**Kick-off: open-frame frequency converter for milling spindles**

Builders of small milling machines need to drive three-phase induction and brushless spindles from the DC supply already in their cabinets. We'll make an open-frame converter for them, 1,000 a year. The cabinet keeps fingers and swarf away.

**Output.** At least 450 VA, with 45 V between phases, up to 1,500 Hz. Frequent stops return energy averaging 8 W, which the supply can't take back.

**Given interfaces**
- Spindle supply: 80 V DC, 8 A. The host earths its minus and switches it on the mains side.
- Logic supply: 24 V DC, 0.25 A.
- Start signal 18 to 24 V, speed signal 0 to 10 V.
- Plugs: one 6-pole and one 4-pole terminal plug at 5.08 mm pitch, two ten-way IEC 60603-13 ribbon plugs, USB Mini-B.
- Panel: six M3 screws from behind, on a grid of 40 x 60 mm, entering up to 8 mm.

**Room and mass.** At most 150 x 125 x 50 mm without plugs. At most 350 g, because some builders hang it on a cabinet door.

**Surroundings.** Up to 40 °C, with no fan. Most units will be bolted flat to a metal panel. Some will stand on pillars in still air, and should give full output with repeated stops there too.

**Safety.** Exposed metalwork is earthed through the supply plug. Circuits to frame must withstand 500 V DC for one minute.

**Service.** With power off, the user changes the supply fuses from above without dismantling anything. On our bench, the electronics must come off the frame with hand tools and without unsoldering.

**Making.** We are an electronics workshop with light sheet-metal and machining work. We can't make moulds or extrusion dies for this job, and final assembly is by hand at one bench.

## Design

**1. What the converter has to carry**

An 80 V bus can give a clean sine of at most about 80/√2 = 57 V between phases, so 52 V is a sensible rating after dead time and voltage drops. At 530 VA the phase current is 530/(√3 x 52) = 5.9 A. With about 12 W of losses, an estimate, the supply current is at most 542/80 = 6.8 A, inside the host's 8 A.

The load cases are:
- full output at 40 °C
- the same with repeated stops
- a braking transistor stuck on
- a live part touching the frame

**2. The frame is also the heat sink**

I bend one 2 mm aluminium sheet into a channel, 132 wide, 124 deep and 46 high. The base lies on the customer's panel and the upright at the back takes the power transistors. The front wall stands 11 clear of the board and only sheds heat. Both faces together have 0.056 m². At about 8 W/m²K in still air, 12 W warms the sheet by 27 K, to 67 °C.

Repeated stops on pillars set this size. They bring the heat to 21.2 W and the sheet to 40 + 21.2/(8 x 0.056) = 87 °C, and the firmware stops the spindle at 90 °C on the base. An L just big enough for the board, 111 deep and 42 high, has 0.040 m² and would reach about 106 °C. Even an L filling the brief's whole room would reach 90 °C. Walls of the full 50 would cool the sheet by less than 2 K more and cost 6 g, which the unit can hardly spare.

Two other layouts lose:
- **A plate sink standing on the board.** At the brief's limits it is about 150 x 48 mm, or 0.014 m². The transistors' estimated 7 W would warm it by about 61 K, and it couldn't pass heat to the panel. Fins would help, but they take board room and the unit still needs a frame.
- **Transistors flat on the base, under the board.** Their eight screws would need access holes through the board's densest copper.

The sheet is 5052-H32, which bends at an inside radius of 2. It weighs about 148 g. The same shape in steel would weigh about 430 g, more than the whole unit may.

**3. One board, 10 mm above the base**

The board is 132 x 108 x 1.6, with four layers of 70 µm copper. Lead ends stand 8.6 above the base. A panel screw that enters its full 8 mm still stays 2.6 below them.

The same gap holds the brake resistor. Its nut ends 2.9 under the board.

The power headers open to the left, and the three bus capacitors stand to the right of them. The capacitors stand upright and reach 39.6 above the panel.

**4. Eight transistors on a bar**

Six transistors form the three half-bridges, one blocks current back into the supply, and one switches the brake. They are 150 V types. The overvoltage trip is estimated at 93 V, so a 100 V type would leave only 7 V for switching spikes.

Screwing them straight to the upright gives an M3 thread only four turns in 2 mm of sheet. I put a 117 x 20 x 6 bar of 6063 between them. The M3 x 10 screws get 4.5 mm of thread in it and stop 0.5 short of its back. The bar also lets the whole power row be built on the bench and lowered in as one piece.

**5. Live tabs, earthed bar**

A 0.3 mm silicone strip lies under all eight tabs. A shoulder bush insulates each screw. Its neck passes tab and strip and ends 0.7 inside a counterbore, 5 wide and 1 deep. Without that recess the neck would strike the bar.

The shortest surface path is over the strip's top edge: 0.6 up and 0.3 across, or 0.9 mm.

**6. Braking into the base**

The bus capacitors total 1,410 µF and can't store repeated stops. A 47 ohm resistor takes the energy. At a threshold of 85 V it draws 85²/47 = 154 W in pulses, and the firmware holds it to 6% of the time, or 9.2 W.

A wirewound resistor on the board would heat the capacitors beside it. I use a TO-247 type with an insulated base, clamped to the frame by a flush stud, a conical washer and a thin nut.

If its transistor sticks on, 80/47 = 1.7 A flows. That is 2.7 times the rating of its 630 mA fuse. Braking pulses draw 1.8 A, so the fuse's time curve must still show that it bears them, yet opens before a stuck transistor overheats the resistor.

**7. Earth and temperature**

Protective earth passes from the headers through three ring pads and their standoffs to the frame. The earth screw nearest the earth terminals has a conical washer, which keeps the joint pressed as tin and laminate settle.

The temperature sensor presses 0.6 into a soft 3 mm pad. The pad sticks only to the base, so the sensor lifts off with the board.

**8. Fuses that lift out**

Both supply fuses are 5 x 20 types in spring clips, T 8 A for the spindle supply and T 250 mA for the logic. The power fuse lies in a lane 15.3 wide between headers and capacitors, with its top 16 below the capacitors' tops. It needs a fuse puller. The logic fuse has 18 free between it and the front wall, enough for a finger.

**9. Making, at 1,000 a year**

- **Chassis:** laser-cut, bent twice, then drilled and countersunk in a jig that locates on the base. The rear right standoff hole ends 1.9 from the bend, where a hole cut flat could be pulled out of round.
- **Heat spreader:** sawn from stock flat bar, then drilled, counterbored and tapped in one set-up.
- **Insulating strip:** cut from sheet along a programmed path.
- **Board:** etched, laminated, drilled, plated and masked; surface parts reflowed.
- **Test pin:** turned from brass rod and tinned.
- **Bought:** all components, connectors, clips, bushes, screws, washers, the thin nut, the sensor pad, press-in nuts, standoffs and stud.

**10. Assembly**

1. Press six nuts, six standoffs and the stud into the chassis.
2. Lay the brake resistor on heat paste with its washer, and its nut finger-tight. Stick down the sensor pad, trimming the corner that meets a standoff.
3. Reflow the underside parts, then the top. Fit and solder the wired parts, and the sensor last.
4. Lower the board over the resistor's leads. Fit its screws and the earth washer, then tighten the resistor's nut from the right.
5. Screw the transistors, strip and bushes to the spreader, with a comb on the leads.
6. Put heat paste on the spreader's back, lower this row into the board and fit five countersunk screws from behind.
7. Solder the transistors' and resistor's leads from above. Everything is tight by now, so no joint is left under strain.
8. Test insulation and earth, fit the fuses, load the firmware.

**11. Check against the brief**

| Target | Verdict |
|---|---|
| 150 x 125 x 50 mm | Met: 132 x 124 x 46 |
| 350 g | Not shown yet, with only 10 g in hand: about 340 g by estimate, made up of 325 g with the board as plain laminate and about 17 g for copper over some 60% of its four layers; weigh the first unit, and if it is over, take metal off the spreader where no transistor or screw sits |
| 450 VA, 45 V, 1,500 Hz | To be tested; rated 530 VA, 52 V, 2,000 Hz |
| 8 W mean braking | 9.2 W allowed; to be tested on a metal panel |
| Full output at 40 °C, metal panel | To be tested |
| Full output in still air | To be tested; about 67 °C |
| The same with repeated stops | To be tested on pillars before release for use there: 40 + 21.2/(8 x 0.056) = 87 °C, only 3 K below the firmware's limit of 90 °C on the base, which stops the spindle. The sum spreads the heat evenly, but the sensor lies near the brake resistor, where the base is warmer, so the stop may come sooner. It also counts the base's upper face as open, though the board covers it. Work out the temperature at the sensor first; if it passes 90 °C, the chassis needs black anodising, kept off the earth joints, to radiate more |
| Interfaces | Plugs and panel met: matching headers, socket and six M3 nuts on the grid; supplies and signals to be tested |
| Earthed metalwork | Path provided; bond to be tested |
| 500 V DC to frame | To be tested; 0.9 mm at the strip's top edge |
| Fuses from above | Met, with a puller for the power fuse |
| Electronics off the frame | Met: eleven screws and one nut |
| 1,000 a year, no moulds or dies | Processes suit it; bench time to be tested |

**Trade-offs that remain**
- Nothing limits the charging current. Plugging in a live 80 V supply can damage contacts, so the host must switch on the mains side.
- The ports aren't isolated from the power return. We must ask the buyer whether an earthed computer may share it; if not, USB and the serial line each need an isolator.
- Reversed polarity at the spindle supply input can damage the blocking transistor's controller. This stays open: the controller needs a blocking diode in its ground connection, which isn't in the model yet.
- The sensor reads the base, which is cooler than the transistors. Their rise above it at full output must be worked out, and a strip that conducts heat better chosen if they run too hot; a lower firmware limit would stop the spindle during repeated stops on pillars.
- If the electronics move to another chassis, the leads of transistors and brake resistor must be melted again to free them of strain.

design.py (build123d, millimetres) builds the pieces and their assembly, and ends with product, the parts list, where each made piece names the folder of its shop programs. Its other words: bodies: what moves as one, the first standing still; joins: how the copies of a body hold; joints: a tree, each at 0 in the pose drawn; holds_by: the pair that keeps a setting, or hand, or load; flexible: thin and springy; cables: drawn only; order: each copy with the way it comes from, and how far; show: about six seconds of the product at work; stands: false if it is held, hung or bolted down; mounted: what a wall, door or bench holds; comes_out: pulls right out; bends: pressed aside as the other moves; part_of: the larger machine; in_place: wound, tied or threaded where it sits; yearly: how many are made in a year; spec: the ratings, loads, sizes and flows of such a product; tools: tool points with their payload. Part 1 of 2:

FILE: design.py
"""Open-frame spindle frequency converter: 80 V DC in, three phases of 52 V and 530 VA out."""

from collections import namedtuple

from build123d import *


ON = (Align.CENTER, Align.CENTER, Align.MIN)
UNDER = (Align.CENTER, Align.CENTER, Align.MAX)
FROM_X = (Align.MIN, Align.CENTER, Align.MIN)

# Chassis. The origin lies on the panel, below the board's front left corner; the front wall stands before it.
WIDTH, DEPTH, HEIGHT = 132, 124, 46
REAR_Y = 111
FRONT_Y = REAR_Y - DEPTH
SHEET, CORNER_R = 2, 0.5
BEND_R = 2  # one thickness, the least for this temper
UPRIGHT_Y = REAR_Y - SHEET
M3, M3_PITCH, M3_CLOSE, WASHER_T = 3, 0.5, 3.2, 0.5
CLINCH_HOLE = 4.2  # drilled: clinch nuts and standoffs bear no undersize
MOUNT_FIRST, MOUNT_PITCH = (26, 32), (40, 60)  # grid of the six mounting nuts
MOUNTS = [(MOUNT_FIRST[0] + i * MOUNT_PITCH[0], MOUNT_FIRST[1] + k * MOUNT_PITCH[1]) for k in range(2) for i in range(3)]

# Board and standoffs
BOARD_DEPTH, BOARD_T, BOARD_Z, BOARD_HOLE = 108, 1.6, 12, 3.4
BOARD_TOP = BOARD_Z + BOARD_T
POST_INSET = 5
POSTS = [(POST_INSET, POST_INSET), (WIDTH - POST_INSET, POST_INSET), (POST_INSET, 83.5), (WIDTH - POST_INSET, BOARD_DEPTH - POST_INSET), (65.8, 43.3), (96.6, 67.7)]
EARTH_POSTS, PLAIN_POSTS = POSTS[:3], POSTS[3:]
EARTH_PAD_D = 7  # tinned rings in the board's copper; the screws take 0.4 N m, which puts 140 MPa on the standoffs' ends
# The screw next to the earth terminals has a conical washer, DIN 6796, which keeps the bond pressed as tin and laminate settle
BOND_POST, CONICAL_T = EARTH_POSTS[2], 0.6
TAIL = 3  # leads end this far below the board's top
PIN_GRIP = 0.02  # interference of a connector's pins in its housing

# Heat spreader and insulating strip
BAR_X, BAR_Z, BAR_L, BAR_H, BAR_T = 5, 19.5, 117, 20, 6
STRIP_T = 0.3
STRIP_Y = UPRIGHT_Y - BAR_T
TAB_Y = STRIP_Y - STRIP_T

# Power transistors, JEDEC TO-220AB: supply blocking, three half-bridges, brake
FET_Z, FET_LONE_X, FET_ROW_X, FET_PITCH = 35.8, 15.8, 42, 11.8
FET_XS = [FET_LONE_X] + [FET_ROW_X + k * FET_PITCH for k in range(7)]
FET_W, FET_T, FET_CASE_TOP, FET_CASE_H, CASE_DRAFT = 10.2, 4.5, -3.6, 8.4, 4
FET_MARK_D, FET_MARK_DEPTH = 1.8, 0.15
TAB_T, TAB_TOP, TAB_HOLE, TAB_NOTCH, TAB_SLUG = 1.3, 3.1, 3.7, (0.8, 1.8), (8, 7)
INCH_PITCH = 2.54
FET_LEAD_W, FET_LEAD_T, FET_LEAD_OFF, FET_HOLE = 0.8, 0.5, 2.7, 1.3
FET_SHOULDER_W, FET_SHOULDER_H, FET_SHOULDER_TAPER = 1.3, 4, 1
FET_LEADS = [(x + k * INCH_PITCH, TAB_Y - FET_LEAD_OFF) for x in FET_XS for k in (-1, 0, 1)]
BUSH_D, BUSH_T, BUSH_NECK_D, BUSH_NECK_L, BUSH_BORE = 6, 1.4, 3.6, 2.3, 3.1
BAR_RECESS_D, BAR_RECESS_DEPTH = 5, 1
LOCK_D, LOCK_BORE, LOCK_T, LOCK_SLIT = 5.6, 3.1, 1, 0.3  # spring washer, DIN 7980
BUSH_Y = TAB_Y - TAB_T
LOCK_Y = BUSH_Y - BUSH_T - WASHER_T
FILLET_D, FILLET_H = 2, 1.1
BAR_SCREWS = [(FET_XS[k] - FET_PITCH / 2, BAR_Z + BAR_H / 2) for k in (0, 1, 3, 5, 7)]  # x, z: from behind, between the tabs

# Brake resistor, JEDEC TO-247, flat on the base with heat paste. A thin nut and a conical washer clamp it on a flush clinch stud,
# at 0.5 N m. They stay clear of the board: a spanner reaches the nut from the right, and it passes between stud and board
BRAKE_AT = (123.2, 70.7)
BRAKE_W, BRAKE_L, BRAKE_T, BRAKE_HOLE, BRAKE_HOLE_IN, BRAKE_NOTCH_D = 15.8, 20.7, 5, 3.6, 5.3, 3.6
BRAKE_PITCH, BRAKE_REACH, BRAKE_LEAD_W, BRAKE_LEAD_T, BRAKE_LEAD_Z, BRAKE_LEAD_R = 10.16, 19.8, 1.4, 0.8, 2.4, 1
BRAKE_PAD_HOLE, BRAKE_JOINT_D, BRAKE_JOINT_H, BRAKE_PROUD = 2, 4.4, 1.4, 1.8
BRAKE_LEADS = [(BRAKE_AT[0] + s * BRAKE_PITCH / 2, BRAKE_AT[1] + BRAKE_REACH) for s in (-1, 1)]
BRAKE_TOP, STUD_L = SHEET + BRAKE_T, 10
SPARE_PADS, SPARE_HOLE = [(124.6, 60.7), (124.6, 92.3)], 1.3  # left empty: they take a wired brake resistor instead

# Temperature sensor, TO-92 with two leads. Its flat is pressed into a soft gap pad, which sticks to the base only,
# so that the sensor lifts off with the board
SENSOR_D, SENSOR_H, SENSOR_FLAT = 4.8, 5, 1.6
SENSOR_LEAD, SENSOR_LEAD_R, SENSOR_REACH, SENSOR_PROUD = 0.4, 0.6, 2.5, 1.5
SENSOR_HOLE, SENSOR_JOINT_D, SENSOR_JOINT_H = 0.8, 1.5, 0.8
GAP_PAD_W, GAP_PAD_T, GAP_PAD_SQUEEZE = 10, 3, 0.6
SENSOR_AXIS_Z = SHEET + GAP_PAD_T - GAP_PAD_SQUEEZE + SENSOR_FLAT - BOARD_TOP

# Pluggable terminal headers, pitch 5.08, closed ends; the origin is the middle of the pin row
HEADER_PITCH, HEADER_END, HEADER_DEPTH, HEADER_H, HEADER_ROW = 5.08, 1, 12, 8.2, 10
HEADER_WELL, HEADER_WALL, HEADER_FLOOR, HEADER_ROOF = 8.2, 0.7, 0.8, 1
HEADER_TROUGH_R, HEADER_CUSP = 4, 1.6  # a trough under each pole takes the plug's rounded side, so that it enters one way up only
HEADER_RIDGE = [(0, -0.2), (1, 0.4), (2.7, 0.4), (2.7, -0.2)]  # the plug's latch catches behind it
HEADER_NOTCH, HEADER_NOTCH_DEPTH, HEADER_CODE_W, HEADER_CODE_DEPTH = (2, 1.3), 1, 1.3, 0.4
HEADER_PIN, HEADER_PIN_Z, HEADER_PIN_BACK, HEADER_POCKET, HEADER_HOLE = 1, 3.9, 0.7, (2.8, 3), 1.6
HEADER_SEAM = (0.15, 0.05)  # the line between the mould's inserts, across the top after the second pole
SUPPLY_POLES, SPINDLE_POLES = 6, 4

# Box headers, IEC 60603-13, 2 x 5; the key slot looks to -x
BOX_W, BOX_L, BOX_H, BOX_WELL, BOX_FLOOR, BOX_LEAD_IN = 8.9, 20.3, 9, (6.5, 17.9), 2.4, 0.4
BOX_KEY, BOX_WINDOW, BOX_PIN, BOX_PIN_TOP, BOX_HOLE = 4.5, (3.4, 6.4), 0.64, 8.4, 1.1

# USB Mini-B socket; the mouth looks to +x
USB_L, USB_WALL, USB_BACK = 8.4, 0.4, 2.4
USB_MOUTH = [(2.95, 0.4), (2.95, 1.5), (3.45, 2.1), (3.45, 3.5)]
USB_TONGUE, USB_TONGUE_Z = (5, 5, 1.2), 1.7
USB_SLOT, USB_SLOT_AT, USB_FINGER = (3.4, 1), (1.8, 1.9), (5.6, 1.6, 0.25)
USB_LATCH, USB_LANCE, USB_LANCE_AT = (2.8, 0.6), (0.5, 1.2), (-3.1, 1.8)
USB_PIN, USB_PIN_PITCH, USB_PIN_ROWS, USB_PIN_Z = 0.3, 0.8, (-5.4, -4.6), 2.2
USB_LEG, USB_LEG_XS, USB_HOLE, USB_LEG_HOLE = 1.2, (-3.6, 1.2), 0.55, 1.5
USB_JOINT_D, USB_JOINT_H = 1.9, 1.2
USB_PINS = [(USB_PIN_ROWS[k % 2], (k - 2) * USB_PIN_PITCH) for k in range(5)]
USB_LEGS = [(x, s * (USB_MOUTH[-1][0] + USB_WALL / 2)) for x in USB_LEG_XS for s in (-1, 1)]

# Factory connector, six pins
ICD_SIZE, ICD_WALL, ICD_FLOOR, ICD_SLOT, ICD_PITCH, ICD_ROW, ICD_PIN, ICD_PIN_TOP, ICD_HOLE = (10.6, 3.5, 5), 0.45, 1.5, (1, 2.5), 1.5, -0.4, 0.5, 4.2, 0.8
ICD_RECESS, ICD_RECESS_PITCH = (0.7, 0.25, 2.2), 8.4  # low in the front wall

# Fuses, IEC 60127 5 x 20, and their clips
FUSE_L, FUSE_CAP_D, FUSE_CAP_L, FUSE_TUBE_D, FUSE_BORE, FUSE_WIRE, FUSE_Z = 20, 5.2, 5.1, 4.7, 3.4, 0.3, 7.3
FUSE_CAP_T = (FUSE_CAP_D - FUSE_TUBE_D) / 2
LOGIC_FUSE, POWER_FUSE, FUSE_LIFT = (25.5, 10, 0), (19.5, 54, 90), 20
CLIP_PITCH, CLIP_W, CLIP_T, CLIP_FOOT = 14.8, 5.2, 0.5, 1.6
# Heel, waist, jaw and ear: angle, inside radius, and the flat after it. Drawn free: each jaw has the cap's radius, stands 0.25 inside it and presses with 7 N
CLIP_BENDS = [(122, 1, 2.3), (-82, 0.5, 0), (75, FUSE_CAP_D / 2, 0), (-57, 0.5, 2.7)]
CLIP_JAW = 2  # this bend grips the cap and carries the end stop
CLIP_EAR_CHAMFER, CLIP_STOP_R, CLIP_STOP_NECK, CLIP_STOP_W, CLIP_STOP_L = 1.1, 0.5, 0.2, 1.4, 2.4
CLIP_PIN_W, CLIP_PIN_R, CLIP_PIN_PITCH, CLIP_HOLE = 1, 0.2, 5, 1.4  # a pin is lanced from each leg

# Wired parts
Can = namedtuple("Can", "d h window pitch lead hole scores")
BUS_CAN, LOGIC_CAN = Can(16, 26, 11, 7.5, 0.8, 1.1, 4), Can(10, 16, 6.8, 5, 0.6, 0.9, 3)
SLEEVE_T, CAN_EDGE_R, CAN_BEAD_Z, CAN_BEAD_R, CAN_BEAD_DEPTH, CAN_SCORE = 0.2, 1, 3, 1, 0.5, (0.3, 0.15)
BUS_X, BUS_Y, BUS_PITCH = 35.3, 44, 17.3
FILM_SIZE, FILM_EDGE_R, FILM_PITCH, FILM_LEAD, FILM_HOLE = (10.3, 5.7, 12.5), 0.5, 7.5, 0.6, 0.9
MODULE_SIZE, MODULE_EDGE_R, MODULE_ROW, MODULE_LEAD, MODULE_HOLE = (11.7, 7.6, 10.3), 0.2, -1.8, 0.6, 0.9
TRIM_SIZE, TRIM_FOOT, TRIM_LEAD, TRIM_HOLE = (9.6, 4.7, 10), (0.8, 0.4), 0.5, 0.8
TRIM_SCREW_AT, TRIM_HEAD_D, TRIM_HEAD_H, TRIM_SLOT, TRIM_STEM_D, TRIM_STEM_L, TRIM_PLAY = (3.4, -1.1), 2.2, 1.5, (0.55, 0.75), 1.4, 6, 0.05
TRIM_TURNS = 25
TEST_PIN_D, TEST_PIN_H, TEST_COLLAR_D, TEST_COLLAR_H, TEST_CHAMFER, TEST_HOLE = 1, 6.5, 2, 0.6, 0.2, 1.2

# Surface parts. Gull-wing packages: body, span over the leads, leads a side, their pitch and width, sides
Gull = namedtuple("Gull", "w l h span count pitch lead sides")
SO8, SO14, SO16 = Gull(3.9, 4.9, 1.7, 6, 4, 1.27, 0.42, 2), Gull(3.9, 8.7, 1.7, 6, 7, 1.27, 0.42, 2), Gull(3.9, 9.9, 1.7, 6, 8, 1.27, 0.42, 2)
SO28, SSOP28, TQFP80 = Gull(7.5, 17.9, 2.6, 10.3, 14, 1.27, 0.42, 2), Gull(5.3, 10.2, 1.9, 7.8, 14, 0.65, 0.3, 2), Gull(12, 12, 1.2, 14, 20, 0.5, 0.22, 4)
MSOP8, SOT23 = Gull(3, 3, 1, 4.9, 4, 0.65, 0.3, 2), Gull(1.3, 2.9, 1.1, 2.5, 2, 1.9, 0.4, 2)
GULL_T, GULL_LIFT, GULL_BEVEL, GULL_CORNER, GULL_SHOULDER, GULL_FOOT, GULL_DOT = 0.2, 0.1, 0.2, 0.5, 0.25, 0.6, (0.7, 0.05, 1)
D2PAK_SIZE, D2PAK_TAB, D2PAK_LEAD, D2PAK_LEAD_Z, D2PAK_REACH, D2PAK_STUB = (9, 10, 4.4), (1.6, 1.3, 0.9), (0.9, 0.5), 2.4, 5, 1.3
CRYSTAL_BASE, CRYSTAL_RIM, CRYSTAL_CAN, CRYSTAL_EDGE_R = (11.6, 4.8, 0.7), (11, 4.5, 0.5), (10.2, 3.7, 3.1), 0.4
CRYSTAL_SPAN, CRYSTAL_LEAD = 13.2, (4.2, 0.8, 0.3)
MELF_D, MELF_L, MELF_GLASS_D, MELF_CAP_L = 1.5, 3.5, 1.4, 0.4
MELF_SOLDER, SOT23_SOLDER = (1.35, 2.4, 1.4, 0.6), (0.4, 1.65, 0.6, 0.2)  # heel, toe, width, height
# Two-ended parts: body, then length over the terminals, their length, width and height
Chip = namedtuple("Chip", "l w h over end end_w end_h")
R0805, C0805 = Chip(1.9, 1.2, 0.5, 2, 0.4, 1.25, 0.55), Chip(1.9, 1.2, 0.85, 2, 0.45, 1.25, 0.9)
R1206, C1206 = Chip(3.1, 1.55, 0.55, 3.2, 0.5, 1.6, 0.6), Chip(3.1, 1.55, 1.25, 3.2, 0.5, 1.6, 1.3)
R2512, F2410 = Chip(6.2, 3.15, 0.65, 6.3, 0.9, 3.2, 0.7), Chip(6, 2.6, 2.6, 6.1, 1.4, 2.7, 2.7)
TANTALUM, SMA = Chip(5.8, 3.2, 2.5, 6.1, 1.3, 2.2, 1.3), Chip(4.3, 2.6, 2.1, 5.2, 1.2, 1.5, 1.2)
CHOKE, PLCC2 = Chip(3.9, 3.2, 2.8, 4.4, 0.8, 1.6, 1.2), Chip(3.2, 2.8, 1.9, 3.5, 0.8, 2.2, 1)
SOD123 = Chip(2.7, 1.6, 1.1, 3.7, 0.9, 0.9, 0.6)
STRAP_T, LAMP_WINDOW = 0.15, (2.3, 0.3)

SUPPLY_HEADER = {"J4": (HEADER_ROW, 39, 0)}
SPINDLE_HEADER = {"J3": (HEADER_ROW, 66.5, 0)}
BOX_HEADERS = {"J2": (25.2, 26.8, 180), "J5": (126.4, 21, 0)}
USB_SOCKET = {"J6": (127.6, 36.2, 0)}
FACTORY_HEADER = {"J1": (79.2, 34.4, 0)}
BUS_CAPACITORS = {f"C{64 + k}": (BUS_X, BUS_Y + k * BUS_PITCH, 0) for k in range(3)}
LOGIC_CAPACITORS = {"C5": (42.5, 10.4, 90), "C1": (53.2, 10.4, 90)}
FILM_CAPACITOR = {"C20": (33.7, 93, 270)}
CONVERTER = {"U17": (66.6, 12.2, 90)}
TRIMMER = {"RV1": (59.6, 49.1, 90)}
TEST_PIN = {"TP4": (75.4, 6.5, 0)}
TEST_PADS = {"TP5": (71.8, 20.5, 0), "TP6": (94.9, 18.5, 0), "TP7": (17.2, 37.2, 0), "TP17": (26.3, 12.5, 0)}  # 5 V, 15 V, and two on the return
PHASE_PADS = {f"TP{10 + k}": (66.3 + 4.7 * k, 48.3, 0) for k in range(3)}  # the divided phase voltages
DEBUG_PADS = {f"TP{1 + k}": (94.3 + 1.5 * k, 34.5, 90) for k in range(3)}
EMPTY_LANDS = {"TP13": (46.2, 66, 90), "TP14": (55, 66, 90), "TP15": (48, 60.8, 0), "TP16": (6.5, 20.4, 90)}  # for optional filters, trim and link
FIDUCIALS = {"FID1": (12, 4, 0), "FID2": (5, 103, 0), "FID3": (120, 104, 0)}
SENSOR = {"R2": (107.4, 63.3, 90)}
PROCESSOR = {"U4": (88.25, 45.25, 0)}  # its leads lie on the half-millimetre grid
GATE_DRIVER = {"U3": (80.9, 76, 90)}
USB_BRIDGE = {"U12": (115.2, 44, 0)}
SERIAL_DRIVER = {"U8": (113.3, 29.6, 270)}
LOGIC_GATE = {"U5": (98.4, 25.6, 90)}
AMPLIFIERS = {"U2": (50.5, 44.6, 90), "U7": (55, 27.2, 270)}
BRAKE_DRIVER = {"U6": (111, 83.8, 270)}
DIODE_CONTROLLER = {"U18": (22.6, 105.3, 0)}  # works the blocking transistor as an ideal diode
COMPARATORS = {"U10": (64.3, 60, 180), "U11": (72.9, 60, 180)}
CURRENT_SENSORS = {"U13": (56, 73, 270), "U14": (47.1, 73, 270)}
MEMORY = {"U1": (90.8, 59.2, 90)}
ANALOGUE_REGULATOR = {"U15": (68.3, 32, 270)}
GATE_REGULATOR = {"U16": (86.7, 12.6, 0)}
CRYSTAL = {"Y1": (104.4, 45.7, 90)}
USB_CHOKE = {"L2": (127, 49.4, 0)}
POLARITY_DIODE = {"D8": (11.3, 14.8, 90)}
READY_LAMP, FAULT_LAMP = {"D11": (117.2, 7.5, 0)}, {"D12": (117.2, 3.7, 0)}
ZENER_DIODE = {"D13": (28.6, 105.4, 0)}  # holds the diode controller's supply
# The bridge's short-circuit and overvoltage trip, behind the bus capacitors
SHUNT = {"R63": (35.3, 105.4, 0)}
TRIP_TRANSISTOR, TRIP_DIODE = {"Q12": (40.6, 87.3, 270)}, {"D14": (44, 86.6, 270)}
TRIP_RESISTORS = {"R64": (40.6, 92.7, 0), "R65": (46.5, 84.1, 270), "R66": (48.7, 84.1, 90)}
TRIP_CAPACITORS = {"C75": (40.6, 90.4, 0), "C76": (50.8, 84.1, 90)}
BRAKE_FUSE = {"F3": (12.5, 86.5, 90)}  # behind the spindle header, open from above
USB_DIVIDER = {"R85": (115.2, 45.2, 270), "R86": (115.2, 41.4, 270)}  # on the underside, below the USB bridge
USB_TVS = {"D15": (117.4, 37.1, 90)}  # on the underside, 3 from the USB socket's pads for the solder nozzle
RAIL_DIODE = {"D16": (59.3, 56.4, 180)}  # on the underside, where the two 5 V planes meet
GLASS_DIODES = {"D1": (49.7, 28.9, 90), "D2": (72.5, 39.3, 0), "D4": (83.9, 30.7, 180), "D5": (44.8, 20.9, 90), "D10": (55.9, 36.7, 0)}
OUTPUT_TRANSISTORS = {"Q9": (34.9, 26.2, 180), "Q10": (34.9, 30.4, 180), "Q11": (40.6, 34, 180)}
DOUBLE_DIODE = {"D3": (103.6, 34.9, 180)}
TANTALUMS = {
    "C4": (103, 13.9, 270), "C8": (75.5, 16.5, 270), "C32": (68.3, 26.4, 0), "C69": (64.3, 37.6, 0), "C38": (96.4, 75.5, 270), "C63": (127, 53.4, 0),
    "C25": (61, 89, 90), "C26": (73.2, 89, 90), "C27": (92.2, 89, 90)}
GATE_ROW_Y, GATE_RESISTOR_OFF = 96, 3.4
CHIP_RESISTORS = {
    "R70": (FET_LONE_X, 104.5, 180),  # gate resistor of the blocking transistor
    **{f"R{71 + k}": (x - GATE_RESISTOR_OFF, GATE_ROW_Y, 0) for k, x in enumerate(FET_XS[1:])},  # gate resistors
    "R5": (112.7, 7.5, 0), "R6": (112.7, 3.7, 0), "R7": (56, 33.3, 90), "R8": (106.4, 80.2, 90), "R9": (38.6, 20.4, 90), "R10": (35.2, 22.6, 0),
    "R11": (44.7, 28.9, 90), "R12": (52.7, 21.3, 90), "R13": (39.2, 26.4, 90), "R14": (49.6, 20.4, 0), "R15": (99.7, 38.7, 90), "R16": (45, 34.2, 90),
    "R17": (57.9, 21.3, 90), "R18": (85.3, 67.6, 90), "R19": (83.1, 67.6, 90), "R20": (58.8, 25.1, 90), "R21": (49.6, 24.8, 0), "R22": (66.5, 54.1, 0),
    "R23": (71.3, 54.1, 0), "R24": (75.1, 54.1, 0), "R25": (60.7, 74, 90), "R26": (64.8, 74, 90), "R27": (68.3, 74, 90), "R28": (61.3, 71.2, 0),
    "R29": (65.4, 71.2, 0), "R30": (68.9, 71.2, 0), "R31": (103.4, 61.6, 0), "R32": (103.4, 59.2, 0), "R33": (48, 54.1, 0), "R34": (48, 56.3, 0),
    "R35": (48, 58.5, 0), "R38": (45, 39, 90), "R39": (55.6, 60.8, 0), "R40": (39.2, 30.5, 90), "R46": (84.6, 63.2, 0), "R47": (48, 51.9, 0),
    "R48": (52.1, 56.3, 90), "R49": (52.1, 52.8, 90), "R50": (55.2, 52.8, 90), "R51": (55.2, 56.3, 90), "R52": (55.1, 48.1, 0), "R53": (103.9, 70.5, 90),
    "R54": (106.4, 74.6, 90), "R55": (106.4, 85.2, 90), "R56": (77.5, 30.4, 90), "R57": (74.9, 30.4, 90), "R59": (48.8, 38.1, 0), "R60": (11.3, 20.4, 90),
    "R61": (53.2, 33.3, 90), "R84": (35.2, 20.1, 0), **TRIP_RESISTORS}
CHIP_CAPACITORS = {
    **{f"C{45 + k}": (x + 0.2, GATE_ROW_Y, 90) for k, x in enumerate(FET_XS[1:7:2])},  # one at each half-bridge
    "C2": (98.3, 9.1, 90), "C3": (98.3, 15.5, 90), "C6": (72, 9.5, 90), "C7": (72, 15.3, 90), "C9": (78.8, 45.3, 90), "C10": (88.8, 54.3, 0),
    "C11": (98.8, 42.2, 0), "C12": (87.3, 35.1, 0), "C13": (80.1, 30.4, 90), "C14": (55.7, 21.3, 90), "C15": (58.8, 28.9, 90), "C16": (40.8, 20.4, 90),
    "C17": (98.2, 45, 90), "C18": (100.5, 46.2, 90), "C19": (111, 78.8, 0), "C21": (92.7, 25.6, 90), "C22": (109.5, 35.4, 0), "C23": (51.8, 60.8, 0),
    "C24": (93.3, 75.9, 90), "C28": (46.7, 44.6, 90), "C30": (48, 49.7, 0), "C31": (55.1, 43.2, 0), "C33": (55.1, 45.6, 0), "C34": (106.4, 70.5, 90),
    "C35": (103.4, 64, 0), "C37": (94.7, 57.9, 90), "C39": (119.6, 31.9, 90), "C40": (117.1, 35.4, 0), "C41": (113.3, 35.4, 0), "C42": (119.6, 28.2, 90),
    "C43": (107.9, 59.2, 0), "C44": (88.8, 67.2, 0), "C48": (49.6, 22.6, 0), "C49": (58.8, 33.3, 90), "C50": (46.9, 28.9, 90), "C51": (105.7, 89.2, 0),
    "C52": (66.5, 51.9, 0), "C53": (71.3, 51.9, 0), "C54": (75.1, 51.9, 0), "C55": (72.9, 56.2, 0), "C56": (64.3, 56.2, 0), "C57": (61.3, 69, 0),
    "C58": (65.4, 69, 0), "C59": (68.9, 69, 0), "C60": (121, 43, 90), "C61": (128.3, 46.1, 0), "C62": (124.5, 46.1, 0), "C67": (58.1, 66, 90),
    "C68": (49.3, 66, 90), "C70": (64.5, 32, 90), "C74": (71.8, 41.9, 0), **TRIP_CAPACITORS}
LARGE_RESISTORS = {"R62": (28.6, 102.9, 0), "R100": (103, 4.4, 90), "R101": (19.5, 52.5, 0), "R102": (17.9, 40.8, 0), "R103": (23.1, 40.8, 0)}
LARGE_CAPACITORS = {f"C{71 + k}": (24.4, 95.7 + k * 2.4, 0) for k in range(3)}

# Standard hardware
SCREW_HEAD_D, SCREW_HEAD_H, SCREW_KEY, SCREW_SOCKET, SCREW_EDGE = 5.5, 3, 2.5, 1.65, 0.3
BOARD_SCREW_L, DEVICE_SCREW_L, BAR_SCREW_L = 6, 10, 6
NUT_FLATS, NUT_CORNERS, NUT_H, NUT_CHAMFER = 5.5, 6.3, 1.5, 0.3  # thin nut, ISO 4035
SUNK_HEAD_D, SUNK_CROSS = 5.5, (3, 0.7, 1.6)  # countersunk screw, ISO 7046
SINK_D, SINK_HOLE = 6.3, 3.6  # its countersink, ISO 15065, on a coarse clearance hole that leaves a land in the sheet
SUNK_HEAD_H = (SINK_D - M3) / 2
WASHER_D, CLINCH_D, CLINCH_H, CLINCH_SHANK = 7, 6.3, 1.5, 0.9


def row(count, pitch):
    return [(k - (count - 1) / 2) * pitch for k in range(count)]


def on_board(x, y, turn=0):
    return Location((x, y, BOARD_TOP), (0, 0, turn))


def under_board(x, y, turn=0):
    return Location((x, y, BOARD_Z), (0, 0, turn)) * Rot(180, 0, 0)


def places(table, side=on_board):
    return [side(*place) for place in table.values()]


def both_ends(table, side=on_board):
    """Where the leads of two-ended parts lie."""
    return [at * Rot(0, 0, turn) for at in places(table, side) for turn in (180, 0)]


def sot23_legs(table, side=on_board):
    """Two toward -x, one toward +x."""
    legs = [*[Rot(0, 0, 180) * Pos(0, y) for y in row(SOT23.count, SOT23.pitch)], Location()]
    return [at * leg for at in places(table, side) for leg in legs]


def on_upright(y):
    """At each transistor's screw, with z looking to the front."""
    return [Location((x, y, FET_Z), (90, 0, 0)) for x in FET_XS]


BAR_SCREW_PLACES = [Location((x, REAR_Y, z), (-90, 0, 0)) for x, z in BAR_SCREWS]
TAB_SCREWS = [(x, FET_Z) for x in FET_XS]
CLIP_PLACES = [on_board(*fuse) * Rot(0, 0, turn) * Pos(CLIP_PITCH / 2, 0, 0) for fuse in (LOGIC_FUSE, POWER_FUSE) for turn in (180, 0)]
TRIM_SCREW_PLACE = places(TRIMMER)[0] * Pos(*TRIM_SCREW_AT, TRIM_SIZE[2])

# Lead patterns about each part's origin
BOX_PINS = [(x, y) for x in row(2, INCH_PITCH) for y in row(5, INCH_PITCH)]
ICD_PINS = [(x, ICD_ROW) for x in row(6, ICD_PITCH)]
FILM_PINS = [(x, 0) for x in row(2, FILM_PITCH)]
MODULE_PINS = [(x, MODULE_ROW) for x in row(3, INCH_PITCH)]
SUPPLY_PINS, SPINDLE_PINS = ([(0, -y) for y in row(poles, HEADER_PITCH)] for poles in (SUPPLY_POLES, SPINDLE_POLES))  # pin 1 at the rear
TRIM_PINS = [(x, 0) for x in row(3, INCH_PITCH)]
SENSOR_PINS = [(x, 0) for x in row(2, INCH_PITCH)]
CLIP_PINS = [(0, y) for y in row(2, CLIP_PIN_PITCH)]
# The board's plated holes: places, pattern, drill
DRILLING = [
    (places(SUPPLY_HEADER), SUPPLY_PINS, HEADER_HOLE),
    (places(SPINDLE_HEADER), SPINDLE_PINS, HEADER_HOLE),
    (places(BOX_HEADERS), BOX_PINS, BOX_HOLE),
    (places(USB_SOCKET), USB_PINS, USB_HOLE),
    (places(USB_SOCKET), USB_LEGS, USB_LEG_HOLE),
    (places(FACTORY_HEADER), ICD_PINS, ICD_HOLE),
    (places(BUS_CAPACITORS), [(x, 0) for x in row(2, BUS_CAN.pitch)], BUS_CAN.hole),
    (places(LOGIC_CAPACITORS), [(x, 0) for x in row(2, LOGIC_CAN.pitch)], LOGIC_CAN.hole),
    (places(FILM_CAPACITOR), FILM_PINS, FILM_HOLE),
    (places(CONVERTER), MODULE_PINS, MODULE_HOLE),
    (places(TRIMMER), TRIM_PINS, TRIM_HOLE),
    (places(SENSOR), SENSOR_PINS, SENSOR_HOLE),
    (places(TEST_PIN | TEST_PADS), [(0, 0)], TEST_HOLE),
    (CLIP_PLACES, CLIP_PINS, CLIP_HOLE),
    ([on_board(0, 0)], SPARE_PADS, SPARE_HOLE),
    ([on_board(0, 0)], FET_LEADS, FET_HOLE),
    ([on_board(0, 0)], BRAKE_LEADS, BRAKE_PAD_HOLE)]


# ---------------------------------------------------------------- made pieces

def make_chassis():
    with BuildPart() as chassis:
        with BuildSketch(Plane.YZ) as channel:
            Polygon((FRONT_Y, 0), (REAR_Y, 0), (REAR_Y, HEIGHT), (UPRIGHT_Y, HEIGHT), (UPRIGHT_Y, SHEET),
                    (FRONT_Y + SHEET, SHEET), (FRONT_Y + SHEET, HEIGHT), (FRONT_Y, HEIGHT), align=None)
            for inside, outside in ((UPRIGHT_Y, REAR_Y), (FRONT_Y + SHEET, FRONT_Y)):
                fillet(channel.vertices().sort_by_distance((inside, SHEET))[0], BEND_R)
                fillet(channel.vertices().sort_by_distance((outside, 0))[0], BEND_R + SHEET)
        extrude(amount=WIDTH)
        fillet(chassis.edges().filter_by(Axis.Y).group_by(Axis.Z)[-1], CORNER_R)
        with Locations(*POSTS, *MOUNTS):
            Hole(CLINCH_HOLE / 2)
        with Locations(BRAKE_AT):
            Hole(M3 / 2)
        with Locations(*BAR_SCREW_PLACES):
            CounterSinkHole(SINK_HOLE / 2, SINK_D / 2, SHEET, 90)
    return chassis.part


def drilled_bar(thickness, hole, spots):
    """Its back lies on y = 0, its lower left corner at the origin."""
    with BuildPart() as bar:
        with BuildSketch(Plane.XZ):
            Rectangle(BAR_L, BAR_H, align=Align.MIN)
            with Locations(*[(x - BAR_X, z - BAR_Z) for x, z in spots]):
                Circle(hole / 2, mode=Mode.SUBTRACT)
        extrude(amount=thickness)
    return bar.part


def make_heat_spreader():
    """All holes are tapped M3 through. Its back lies on the upright with heat paste."""
    with BuildPart() as spreader:
        add(drilled_bar(BAR_T, M3, TAB_SCREWS + BAR_SCREWS))
        with Locations(*[Location((x - BAR_X, -BAR_T, z - BAR_Z), (90, 0, 0)) for x, z in TAB_SCREWS]):
            Hole(BAR_RECESS_D / 2, BAR_RECESS_DEPTH)
    return spreader.part


def make_insulating_strip():
    return drilled_bar(STRIP_T, BUSH_NECK_D, TAB_SCREWS)


def make_circuit_board():
    with BuildPart() as board:
        with BuildSketch():
            Rectangle(WIDTH, BOARD_DEPTH, align=Align.MIN)
            with Locations(*POSTS):
                Circle(BOARD_HOLE / 2, mode=Mode.SUBTRACT)
            for spots, pattern, drill in DRILLING:
                with Locations(*[tuple((spot * Pos(*pin)).position)[:2] for spot in spots for pin in pattern]):
                    Circle(drill / 2, mode=Mode.SUBTRACT)
        extrude(amount=BOARD_T)
    return board.part


def make_test_pin():
    with BuildPart() as pin:
        with Locations((0, 0, -TAIL)):
            Cylinder(TEST_PIN_D / 2, TAIL + TEST_PIN_H, align=ON)
        chamfer(pin.edges().filter_by(GeomType.CIRCLE), TEST_CHAMFER)
        Cylinder(TEST_COLLAR_D / 2, TEST_COLLAR_H, align=ON)
    return pin.part


# ---------------------------------------------------------------- hardware

def socket_screw(length):
    with BuildPart() as screw:
        Cylinder(SCREW_HEAD_D / 2, SCREW_HEAD_H, align=ON)
        fillet(screw.edges().sort_by(Axis.Z)[-1], SCREW_EDGE)
        Cylinder(M3 / 2, length, align=UNDER)
        chamfer(screw.edges().sort_by(Axis.Z)[0], SCREW_EDGE)
        with BuildSketch(Plane.XY.offset(SCREW_HEAD_H)):
            RegularPolygon(SCREW_KEY / 2, 6, major_radius=False)
        extrude(amount=-SCREW_SOCKET, mode=Mode.SUBTRACT)
    return screw.part


def make_board_screw():
    return socket_screw(BOARD_SCREW_L)


def make_device_screw():
    return socket_screw(DEVICE_SCREW_L)


def make_spreader_screw():
    across, slot, depth = SUNK_CROSS
    with BuildPart() as screw:
        Cone(M3 / 2, SINK_D / 2, SUNK_HEAD_H, align=UNDER)
        Cylinder(SUNK_HEAD_D / 2, BAR_SCREW_L, align=UNDER, mode=Mode.INTERSECT)
        Cylinder(M3 / 2, BAR_SCREW_L, align=UNDER)
        chamfer(screw.edges().sort_by(Axis.Z)[0], SCREW_EDGE)
        with BuildSketch(Plane.XZ, Plane.YZ):
            Polygon((-across / 2, 0), (-slot / 2, -depth), (slot / 2, -depth), (across / 2, 0), align=None)
        extrude(amount=slot / 2, both=True, mode=Mode.SUBTRACT)
    return screw.part


def make_resistor_stud():
    # Its ribbed head, which sinks flush into the base, and its clinch groove are left off
    with BuildPart() as stud:
        Cylinder(M3 / 2, STUD_L, align=ON)
        chamfer(stud.edges().sort_by(Axis.Z)[-1], SCREW_EDGE)
    return stud.part


def ring(outside, bore, height, neck=None):
    """Stands on z = 0; a neck (diameter, length) hangs below it."""
    with BuildPart() as body:
        Cylinder(outside / 2, height, align=ON)
        if neck:
            Cylinder(neck[0] / 2, neck[1], align=UNDER)
        Hole(bore / 2)
    return body.part


def make_washer():
    return ring(WASHER_D, M3_CLOSE, WASHER_T)


def conical_washer():
    # Drawn pressed flat; free, it is a cone 0.85 high
    return ring(WASHER_D, M3_CLOSE, CONICAL_T)


def make_earth_washer():
    return conical_washer()


def make_resistor_washer():
    return conical_washer()


def make_spring_washer():
    # Drawn pressed flat; free, it is one turn of a helix
    with BuildPart() as washer:
        add(ring(LOCK_D, LOCK_BORE, LOCK_T))
        Box(LOCK_D, LOCK_SLIT, LOCK_T, align=FROM_X, mode=Mode.SUBTRACT)
    return washer.part


def make_standoff():
    # Its hexagon head, which sinks flush into the base, and its clinch groove are left off
    return ring(CLINCH_HOLE, M3, BOARD_Z)


def make_mounting_nut():
    # Its knurl and clinch groove are left off
    return ring(CLINCH_D, M3, CLINCH_H, (CLINCH_HOLE, CLINCH_SHANK))


def make_shoulder_bush():
    return ring(BUSH_D, BUSH_BORE, BUSH_T, (BUSH_NECK_D, BUSH_NECK_L))


def make_nut():
    with BuildPart() as nut:
        Cylinder(NUT_CORNERS / 2, NUT_H, align=ON)
        chamfer(nut.edges().filter_by(GeomType.CIRCLE), NUT_CHAMFER)
        with BuildSketch():
            RegularPolygon(NUT_FLATS / 2, 6, major_radius=False)
        extrude(amount=NUT_H, mode=Mode.INTERSECT)
        Hole(M3 / 2)
    return nut.part


# ---------------------------------------------------------------- power stage

def bent_tab(radius, thickness, length):
    """Section of a strip that leaves the origin along +x and turns square toward -y."""
    with BuildSketch() as tab:
        with Locations((0, -radius)):
            Circle(radius + thickness)
            Circle(radius, mode=Mode.SUBTRACT)
            Rectangle(radius + thickness, radius + thickness, align=Align.MIN, mode=Mode.INTERSECT)
        with Locations((radius, -radius)):
            Rectangle(thickness, length, align=(Align.MIN, Align.MAX))
    return tab.sketch


def make_transistor_frame():
    """Tab and leads of a TO-220; the origin is the screw hole on the tab's back."""
    foot, shoulder, shank = FET_CASE_TOP - FET_CASE_H, FET_SHOULDER_W / 2, FET_LEAD_W / 2
    flank = [(shoulder, 0), (shoulder, FET_SHOULDER_TAPER - FET_SHOULDER_H), (shank, -FET_SHOULDER_H), (shank, BOARD_TOP - TAIL - FET_Z - foot)]
    with BuildPart() as frame:
        with BuildSketch(Plane.XZ):
            with Locations((0, FET_CASE_TOP)):
                Rectangle(FET_W, TAB_TOP - FET_CASE_TOP, align=(Align.CENTER, Align.MIN))
                Rectangle(*TAB_SLUG, align=(Align.CENTER, Align.MAX))
            with GridLocations(FET_W, 0, 2, 1):
                Rectangle(*TAB_NOTCH, mode=Mode.SUBTRACT)
            Circle(TAB_HOLE / 2, mode=Mode.SUBTRACT)
        extrude(amount=TAB_T)
        with BuildSketch(Plane.XZ.offset(FET_LEAD_OFF)):
            with Locations(*[(x, foot) for x in row(3, INCH_PITCH)]):
                Polygon(*flank[::-1], *[(-x, z) for x, z in flank], align=None)
        extrude(amount=FET_LEAD_T / 2, both=True)
    return frame.part


def make_transistor_case():
    with BuildPart() as case:
        with BuildSketch(Plane.XZ):
            with Locations((0, FET_CASE_TOP)):
                Rectangle(FET_W, FET_CASE_H, align=(Align.CENTER, Align.MAX))
        extrude(amount=TAB_T)
        extrude(case.faces().sort_by(Axis.Y)[0], amount=FET_T - TAB_T, taper=CASE_DRAFT)
        with BuildSketch(Plane.XZ):
            with Locations((0, FET_CASE_TOP)):
                Rectangle(*TAB_SLUG, align=(Align.CENTER, Align.MAX))
        extrude(amount=TAB_T, mode=Mode.SUBTRACT)
        with BuildSketch(Plane.XZ.offset(FET_T)):  # ejector mark
            with Locations((0, FET_CASE_TOP - FET_CASE_H + FET_MARK_D)):
                Circle(FET_MARK_D / 2)
        extrude(amount=-FET_MARK_DEPTH, mode=Mode.SUBTRACT)
    return case.part


def solder_cone(pad, top, height, lead_w, lead_t):
    with BuildPart() as joint:
        Cone(pad / 2, top / 2, height, align=ON)
        Box(lead_w, lead_t, height, align=ON, mode=Mode.SUBTRACT)
    return joint.part


def make_lead_solder():
    return solder_cone(FILLET_D, FET_HOLE, FILLET_H, FET_LEAD_W, FET_LEAD_T)


def make_resistor_solder():
    return solder_cone(BRAKE_JOINT_D, BRAKE_PAD_HOLE, BRAKE_JOINT_H, BRAKE_LEAD_W, BRAKE_LEAD_T)


def make_sensor_solder():
    return solder_cone(SENSOR_JOINT_D, SENSOR_HOLE, SENSOR_JOINT_H, SENSOR_LEAD, SENSOR_LEAD)


def make_brake_resistor():
    with BuildPart() as resistor:
        with BuildSketch():
            with Locations((0, -BRAKE_HOLE_IN)):
                Rectangle(BRAKE_W, BRAKE_L, align=(Align.CENTER, Align.MIN))
            Circle(BRAKE_HOLE / 2, mode=Mode.SUBTRACT)
            with GridLocations(BRAKE_W, 0, 2, 1):
                Circle(BRAKE_NOTCH_D / 2, mode=Mode.SUBTRACT)
        extrude(amount=BRAKE_T)
    return resistor.part


def make_brake_resistor_leads():
    """They leave the case level and are bent up through the board."""
    root, knee = BRAKE_L - BRAKE_HOLE_IN, BRAKE_REACH - BRAKE_LEAD_T / 2 - BRAKE_LEAD_R
    level = BRAKE_LEAD_Z + BRAKE_LEAD_T
    with BuildPart() as leads:
        for x in row(2, BRAKE_PITCH):
            with BuildSketch(Plane((x, knee, level), x_dir=(0, 1, 0), z_dir=(-1, 0, 0))):
                add(bent_tab(BRAKE_LEAD_R, BRAKE_LEAD_T, BOARD_TOP + BRAKE_PROUD - SHEET - level - BRAKE_LEAD_R))
                Rectangle(knee - root, BRAKE_LEAD_T, align=(Align.MAX, Align.MIN))
            extrude(amount=BRAKE_LEAD_W / 2, both=True)
    return leads.part


def make_temperature_sensor():
    with BuildPart() as sensor:
        with BuildSketch(Plane((0, SENSOR_REACH, SENSOR_AXIS_Z), x_dir=(1, 0, 0), z_dir=(0, 1, 0))):
            Circle(SENSOR_D / 2)
            with Locations((0, SENSOR_FLAT)):
                Rectangle(SENSOR_D, SENSOR_D, align=(Align.CENTER, Align.MIN), mode=Mode.SUBTRACT)
        extrude(amount=SENSOR_H)
    return sensor.part


def make_temperature_sensor_leads():
    """They leave the case level and are bent up through the board."""
    knee, level = SENSOR_LEAD / 2 + SENSOR_LEAD_R, SENSOR_AXIS_Z + SENSOR_LEAD / 2
    with BuildPart() as leads:
        for x, _ in SENSOR_PINS:
            with BuildSketch(Plane((x, knee, level), x_dir=(0, -1, 0), z_dir=(1, 0, 0))):
                add(bent_tab(SENSOR_LEAD_R, SENSOR_LEAD, SENSOR_PROUD - level - SENSOR_LEAD_R))
                Rectangle(SENSOR_REACH - knee, SENSOR_LEAD, align=(Align.MAX, Align.MIN))
            extrude(amount=SENSOR_LEAD / 2, both=True)
    return leads.part


def make_sensor_pad():
    """Drawn free, centred under the sensor's case."""
    with BuildPart() as pad:
        with Locations((0, SENSOR_REACH + SENSOR_H / 2, SHEET - BOARD_TOP)):
            Box(GAP_PAD_W, GAP_PAD_W, GAP_PAD_T, align=ON)
    return pad.part


def wire_leads(pattern, wire, top=0):
    with BuildPart() as leads:
        with BuildSketch(Plane.XY.offset(-TAIL)):
            with Locations(*pattern):
                Circle(wire / 2)
        extrude(amount=top + TAIL)
    return leads.part


def can_section(can, inset):
    """Half section of an electrolytic with its rolled bead, inset from the outside of the sleeve."""
    with BuildSketch(Plane.XZ) as half:
        with Locations((0, inset)):
            Rectangle(can.d / 2 - inset, can.h - 2 * inset, align=Align.MIN)
        fillet(half.vertices().group_by(Axis.X)[-1], CAN_EDGE_R - inset)
        with Locations((can.d / 2 + CAN_BEAD_R - CAN_BEAD_DEPTH, CAN_BEAD_Z)):
            Circle(CAN_BEAD_R + inset, mode=Mode.SUBTRACT)
    return half.sketch


def electrolytic(can):
    # Can, winding and bung are drawn as one with the leads, which are insulated from them
    with BuildPart() as body:
        revolve(can_section(can, SLEEVE_T), Axis.Z)
        with BuildSketch(Plane.XY.offset(can.h - SLEEVE_T)):  # pressure vent
            with PolarLocations(0, can.scores, 30):
                Rectangle(can.window / 2 - CAN_SCORE[0], CAN_SCORE[0], align=(Align.MIN, Align.CENTER))
        extrude(amount=-CAN_SCORE[1], mode=Mode.SUBTRACT)
        with Locations(*[(x, 0, SLEEVE_T) for x in row(2, can.pitch)]):
            Cylinder(can.lead / 2, TAIL + SLEEVE_T, align=UNDER)
    return body.part


def sleeve(can):
    """The shrunk film that insulates the can."""
    with BuildPart() as film:
        revolve(can_section(can, 0), Axis.Z)
        revolve(can_section(can, SLEEVE_T), Axis.Z, mode=Mode.SUBTRACT)
        Hole(can.window / 2)
    return film.part


def make_bus_capacitor():
    return electrolytic(BUS_CAN)


def make_bus_capacitor_sleeve():
    return sleeve(BUS_CAN)


def make_logic_capacitor():
    return electrolytic(LOGIC_CAN)


def make_logic_capacitor_sleeve():
    return sleeve(LOGIC_CAN)


def potted_block(size, edge):
    with BuildPart() as block:
        Box(*size, align=ON)
        fillet(block.edges() - block.edges().group_by(Axis.Z)[0], edge)
    return block.part


def make_film_capacitor():
    return potted_block(FILM_SIZE, FILM_EDGE_R)


def make_film_capacitor_leads():
    return wire_leads(FILM_PINS, FILM_LEAD)


def make_converter_module():
    return potted_block(MODULE_SIZE, MODULE_EDGE_R)


def make_converter_module_leads():
    return wire_leads(MODULE_PINS, MODULE_LEAD)

def make_fuse_link():
    """The two caps and the element between them, along x."""
    with BuildPart() as link:
        with BuildSketch():
            Rectangle(FUSE_L, FUSE_CAP_D / 2, align=(Align.CENTER, Align.MIN))
            Rectangle(FUSE_L - 2 * FUSE_CAP_L, FUSE_CAP_D, mode=Mode.SUBTRACT)
            Rectangle(FUSE_L - 2 * FUSE_CAP_T, FUSE_TUBE_D, mode=Mode.SUBTRACT)
            Rectangle(FUSE_L, FUSE_WIRE / 2, align=(Align.CENTER, Align.MIN))
        revolve(axis=Axis.X)
        ends = link.edges().filter_by(GeomType.CIRCLE).group_by(Axis.X)
        fillet(ends[0] + ends[-1], FUSE_CAP_T)
    return link.part


def make_fuse_tube():
    with BuildPart() as tube:
        with BuildSketch(Plane.YZ):
            Circle(FUSE_TUBE_D / 2)
            Circle(FUSE_BORE / 2, mode=Mode.SUBTRACT)
        extrude(amount=FUSE_L / 2 - FUSE_CAP_T, both=True)
    return tube.part


def clip_legs(start, bends):
    """Section of a clip's two legs from start outward, with the inner arcs and the tip of one."""
    with BuildSketch() as legs:
        with BuildLine():
            tips = []
            for level in (0, CLIP_T):
                arcs, here, way = [], Vector(CLIP_FOOT, level), Vector(1, 0)
                if start < CLIP_FOOT:
                    Line((start, level), here)
                for angle, radius, flat in bends:
                    arcs.append(JernArc(here, way, radius + (CLIP_T - level if angle > 0 else level), angle))
                    here, way = arcs[-1] @ 1, arcs[-1] % 1
                    if flat:
                        here = Line(here, here + way * flat) @ 1
                tips.append(here)
            end = Line(*tips)
            Line((start, 0), (start, CLIP_T))
        make_face()
        mirror(about=Plane.YZ)
    return legs.sketch, arcs, end @ 0.5


def make_fuse_clip():
    """Holder for one cap of an IEC 60127 5 x 20 fuse, which lies along x; the end stop is at +x."""
    section, arcs, tip = clip_legs(0, CLIP_BENDS)
    slots, _, _ = clip_legs(CLIP_FOOT, CLIP_BENDS[:1])
    jaw = arcs[CLIP_JAW].arc_center + (FUSE_CAP_D / 2, 0)
    knee = (CLIP_PIN_PITCH - CLIP_T) / 2 - CLIP_PIN_R
    with BuildPart() as clip:
        extrude(Plane.YZ * section, CLIP_W / 2, both=True)
        chamfer(clip.edges().filter_by(lambda edge: abs(edge.center().Z - tip.Y) < 0.01), CLIP_EAR_CHAMFER)
        extrude(Plane.YZ * slots, CLIP_PIN_W / 2, both=True, mode=Mode.SUBTRACT)
        for side in (1, -1):
            with BuildSketch(Plane((0, side * knee, 0), x_dir=(0, side, 0), z_dir=(side, 0, 0))):
                add(bent_tab(CLIP_PIN_R, CLIP_T, TAIL - CLIP_PIN_R))
                Rectangle(knee - CLIP_FOOT, CLIP_T, align=(Align.MAX, Align.MIN))
            extrude(amount=CLIP_PIN_W / 2, both=True)
        with BuildSketch(Plane((CLIP_W / 2 + CLIP_STOP_NECK, -jaw.X, jaw.Y), x_dir=(1, 0, 0), z_dir=(0, 0, -1))):
            add(bent_tab(CLIP_STOP_R, CLIP_T, CLIP_STOP_L))
            Rectangle(CLIP_STOP_NECK, CLIP_T, align=(Align.MAX, Align.MIN))
        extrude(amount=CLIP_STOP_W / 2, both=True)
    return clip.part


# ---------------------------------------------------------------- connectors

def terminal_header(poles):
    length, mouth, back = poles * HEADER_PITCH + 2 * HEADER_END, -HEADER_ROW, HEADER_DEPTH - HEADER_ROW
    roof, ys = HEADER_H - HEADER_ROOF, row(poles, HEADER_PITCH)
    with BuildPart() as header:
        with BuildSketch(Plane.XZ):
            Polygon((mouth, 0), (back, 0), (back, HEADER_H), (mouth + HEADER_RIDGE[-1][0], HEADER_H), *[(mouth + x, HEADER_H + z) for x, z in HEADER_RIDGE[-2::-1]], align=None)
        extrude(amount=length / 2, both=True)
        with BuildSketch(Plane.YZ.offset(mouth)):
            with Locations(*[(y, HEADER_FLOOR + HEADER_TROUGH_R) for y in ys]):
                Circle(HEADER_TROUGH_R)
            Rectangle(length, 2 * HEADER_CUSP, mode=Mode.INTERSECT)
            with Locations((0, HEADER_CUSP)):
                Rectangle(length - 2 * HEADER_WALL, roof - HEADER_CUSP, align=(Align.CENTER, Align.MIN))
        extrude(amount=HEADER_WELL, mode=Mode.SUBTRACT)
        with Locations(*[(mouth, y, roof) for y in ys]):  # coding grooves
            Box(HEADER_WELL, HEADER_CODE_W, HEADER_CODE_DEPTH, align=FROM_X, mode=Mode.SUBTRACT)
        with BuildSketch(Plane.XY.offset(roof)):
            with Locations(*[(mouth, y) for y in ys]):
                wide, narrow = (w / 2 for w in HEADER_NOTCH)
                Polygon((0, -wide), (HEADER_NOTCH_DEPTH, -narrow), (HEADER_NOTCH_DEPTH, narrow), (0, wide), align=None)
        extrude(amount=HEADER_H, mode=Mode.SUBTRACT)
        with Locations(*[(back - HEADER_POCKET[0], y) for y in ys]):  # the pins turn down in these pockets
            Box(*HEADER_POCKET, HEADER_PIN_Z + HEADER_PIN, align=FROM_X, mode=Mode.SUBTRACT)
        with Locations((back, ys[-2] - HEADER_PITCH / 2, HEADER_H)):
            Box(HEADER_DEPTH - HEADER_RIDGE[-1][0], *HEADER_SEAM, align=(Align.MAX, Align.CENTER, Align.MAX), mode=Mode.SUBTRACT)
        with Locations(*[(0, y, HEADER_PIN_Z) for y in ys]):
            Box(HEADER_DEPTH, HEADER_PIN - PIN_GRIP, HEADER_PIN - PIN_GRIP, mode=Mode.SUBTRACT)
    return header.part


def terminal_pins(poles):
    radius, level = HEADER_PIN / 4, HEADER_PIN_Z - HEADER_PIN / 2
    knee = -HEADER_PIN / 2 - radius
    with BuildPart() as pins:
        with BuildSketch(*[Plane.XZ.offset(y) for y in row(poles, HEADER_PITCH)]):
            with Locations((knee, level)):
                add(bent_tab(radius, HEADER_PIN, level - radius + TAIL))
                Rectangle(HEADER_ROW - HEADER_PIN_BACK + knee, HEADER_PIN, align=(Align.MAX, Align.MIN))
        extrude(amount=HEADER_PIN / 2, both=True)
        chamfer(pins.edges().group_by(Axis.X)[0], HEADER_PIN / 4)
    return pins.part


def make_supply_header():
    return terminal_header(SUPPLY_POLES)


def make_supply_header_pins():
    return terminal_pins(SUPPLY_POLES)


def make_spindle_header():
    return terminal_header(SPINDLE_POLES)


def make_spindle_header_pins():
    return terminal_pins(SPINDLE_POLES)


def make_box_header():
    with BuildPart() as header:
        Box(BOX_W, BOX_L, BOX_H, align=ON)
        with Locations((0, 0, BOX_FLOOR)):
            Box(*BOX_WELL, BOX_H, align=ON, mode=Mode.SUBTRACT)
        chamfer(header.faces().sort_by(Axis.Z)[-1].inner_wires()[0].edges(), BOX_LEAD_IN)
        with Locations((-BOX_W / 2, 0, BOX_FLOOR)):
            Box(BOX_W / 2, BOX_KEY, BOX_H, align=FROM_X, mode=Mode.SUBTRACT)
        with GridLocations(0, BOX_L, 1, 2):
            Box(BOX_WINDOW[0], BOX_L - BOX_WELL[1], BOX_WINDOW[1], align=ON, mode=Mode.SUBTRACT)
        with Locations(*BOX_PINS):
            Box(BOX_PIN - PIN_GRIP, BOX_PIN - PIN_GRIP, BOX_FLOOR, align=ON, mode=Mode.SUBTRACT)
    return header.part


def square_pins(pattern, side, top):
    with BuildPart() as pins:
        with Locations(*[(x, y, -TAIL) for x, y in pattern]):
            Box(side, side, TAIL + top, align=ON)
        chamfer(pins.edges().group_by(Axis.Z)[-1], side / 4)
    return pins.part


def make_box_header_pins():
    return square_pins(BOX_PINS, BOX_PIN, BOX_PIN_TOP)


def make_factory_header():
    length, width, height = ICD_SIZE
    with BuildPart() as header:
        Box(*ICD_SIZE, align=ON)
        with Locations((0, 0, ICD_FLOOR)):
            Box(length - 2 * ICD_WALL, width - 2 * ICD_WALL, height, align=ON, mode=Mode.SUBTRACT)
        with Locations((0, ICD_ROW, height)):
            Box(length, *ICD_SLOT, align=UNDER, mode=Mode.SUBTRACT)
        with Locations(*[(x, -width / 2) for x in row(2, ICD_RECESS_PITCH)]):
            Box(*ICD_RECESS, align=(Align.CENTER, Align.MIN, Align.MIN), mode=Mode.SUBTRACT)
        with Locations(*ICD_PINS):
            Box(ICD_PIN - PIN_GRIP, ICD_PIN - PIN_GRIP, ICD_FLOOR, align=ON, mode=Mode.SUBTRACT)
    return header.part


def make_factory_header_pins():
    return square_pins(ICD_PINS, ICD_PIN, ICD_PIN_TOP)


def usb_section(wall):
    with BuildSketch(Plane.YZ.offset(-USB_L / 2)) as section:
        Polygon(*USB_MOUTH, *[(-y, z) for y, z in USB_MOUTH[::-1]], align=None)
        if wall:
            offset(amount=wall)
    return section.sketch
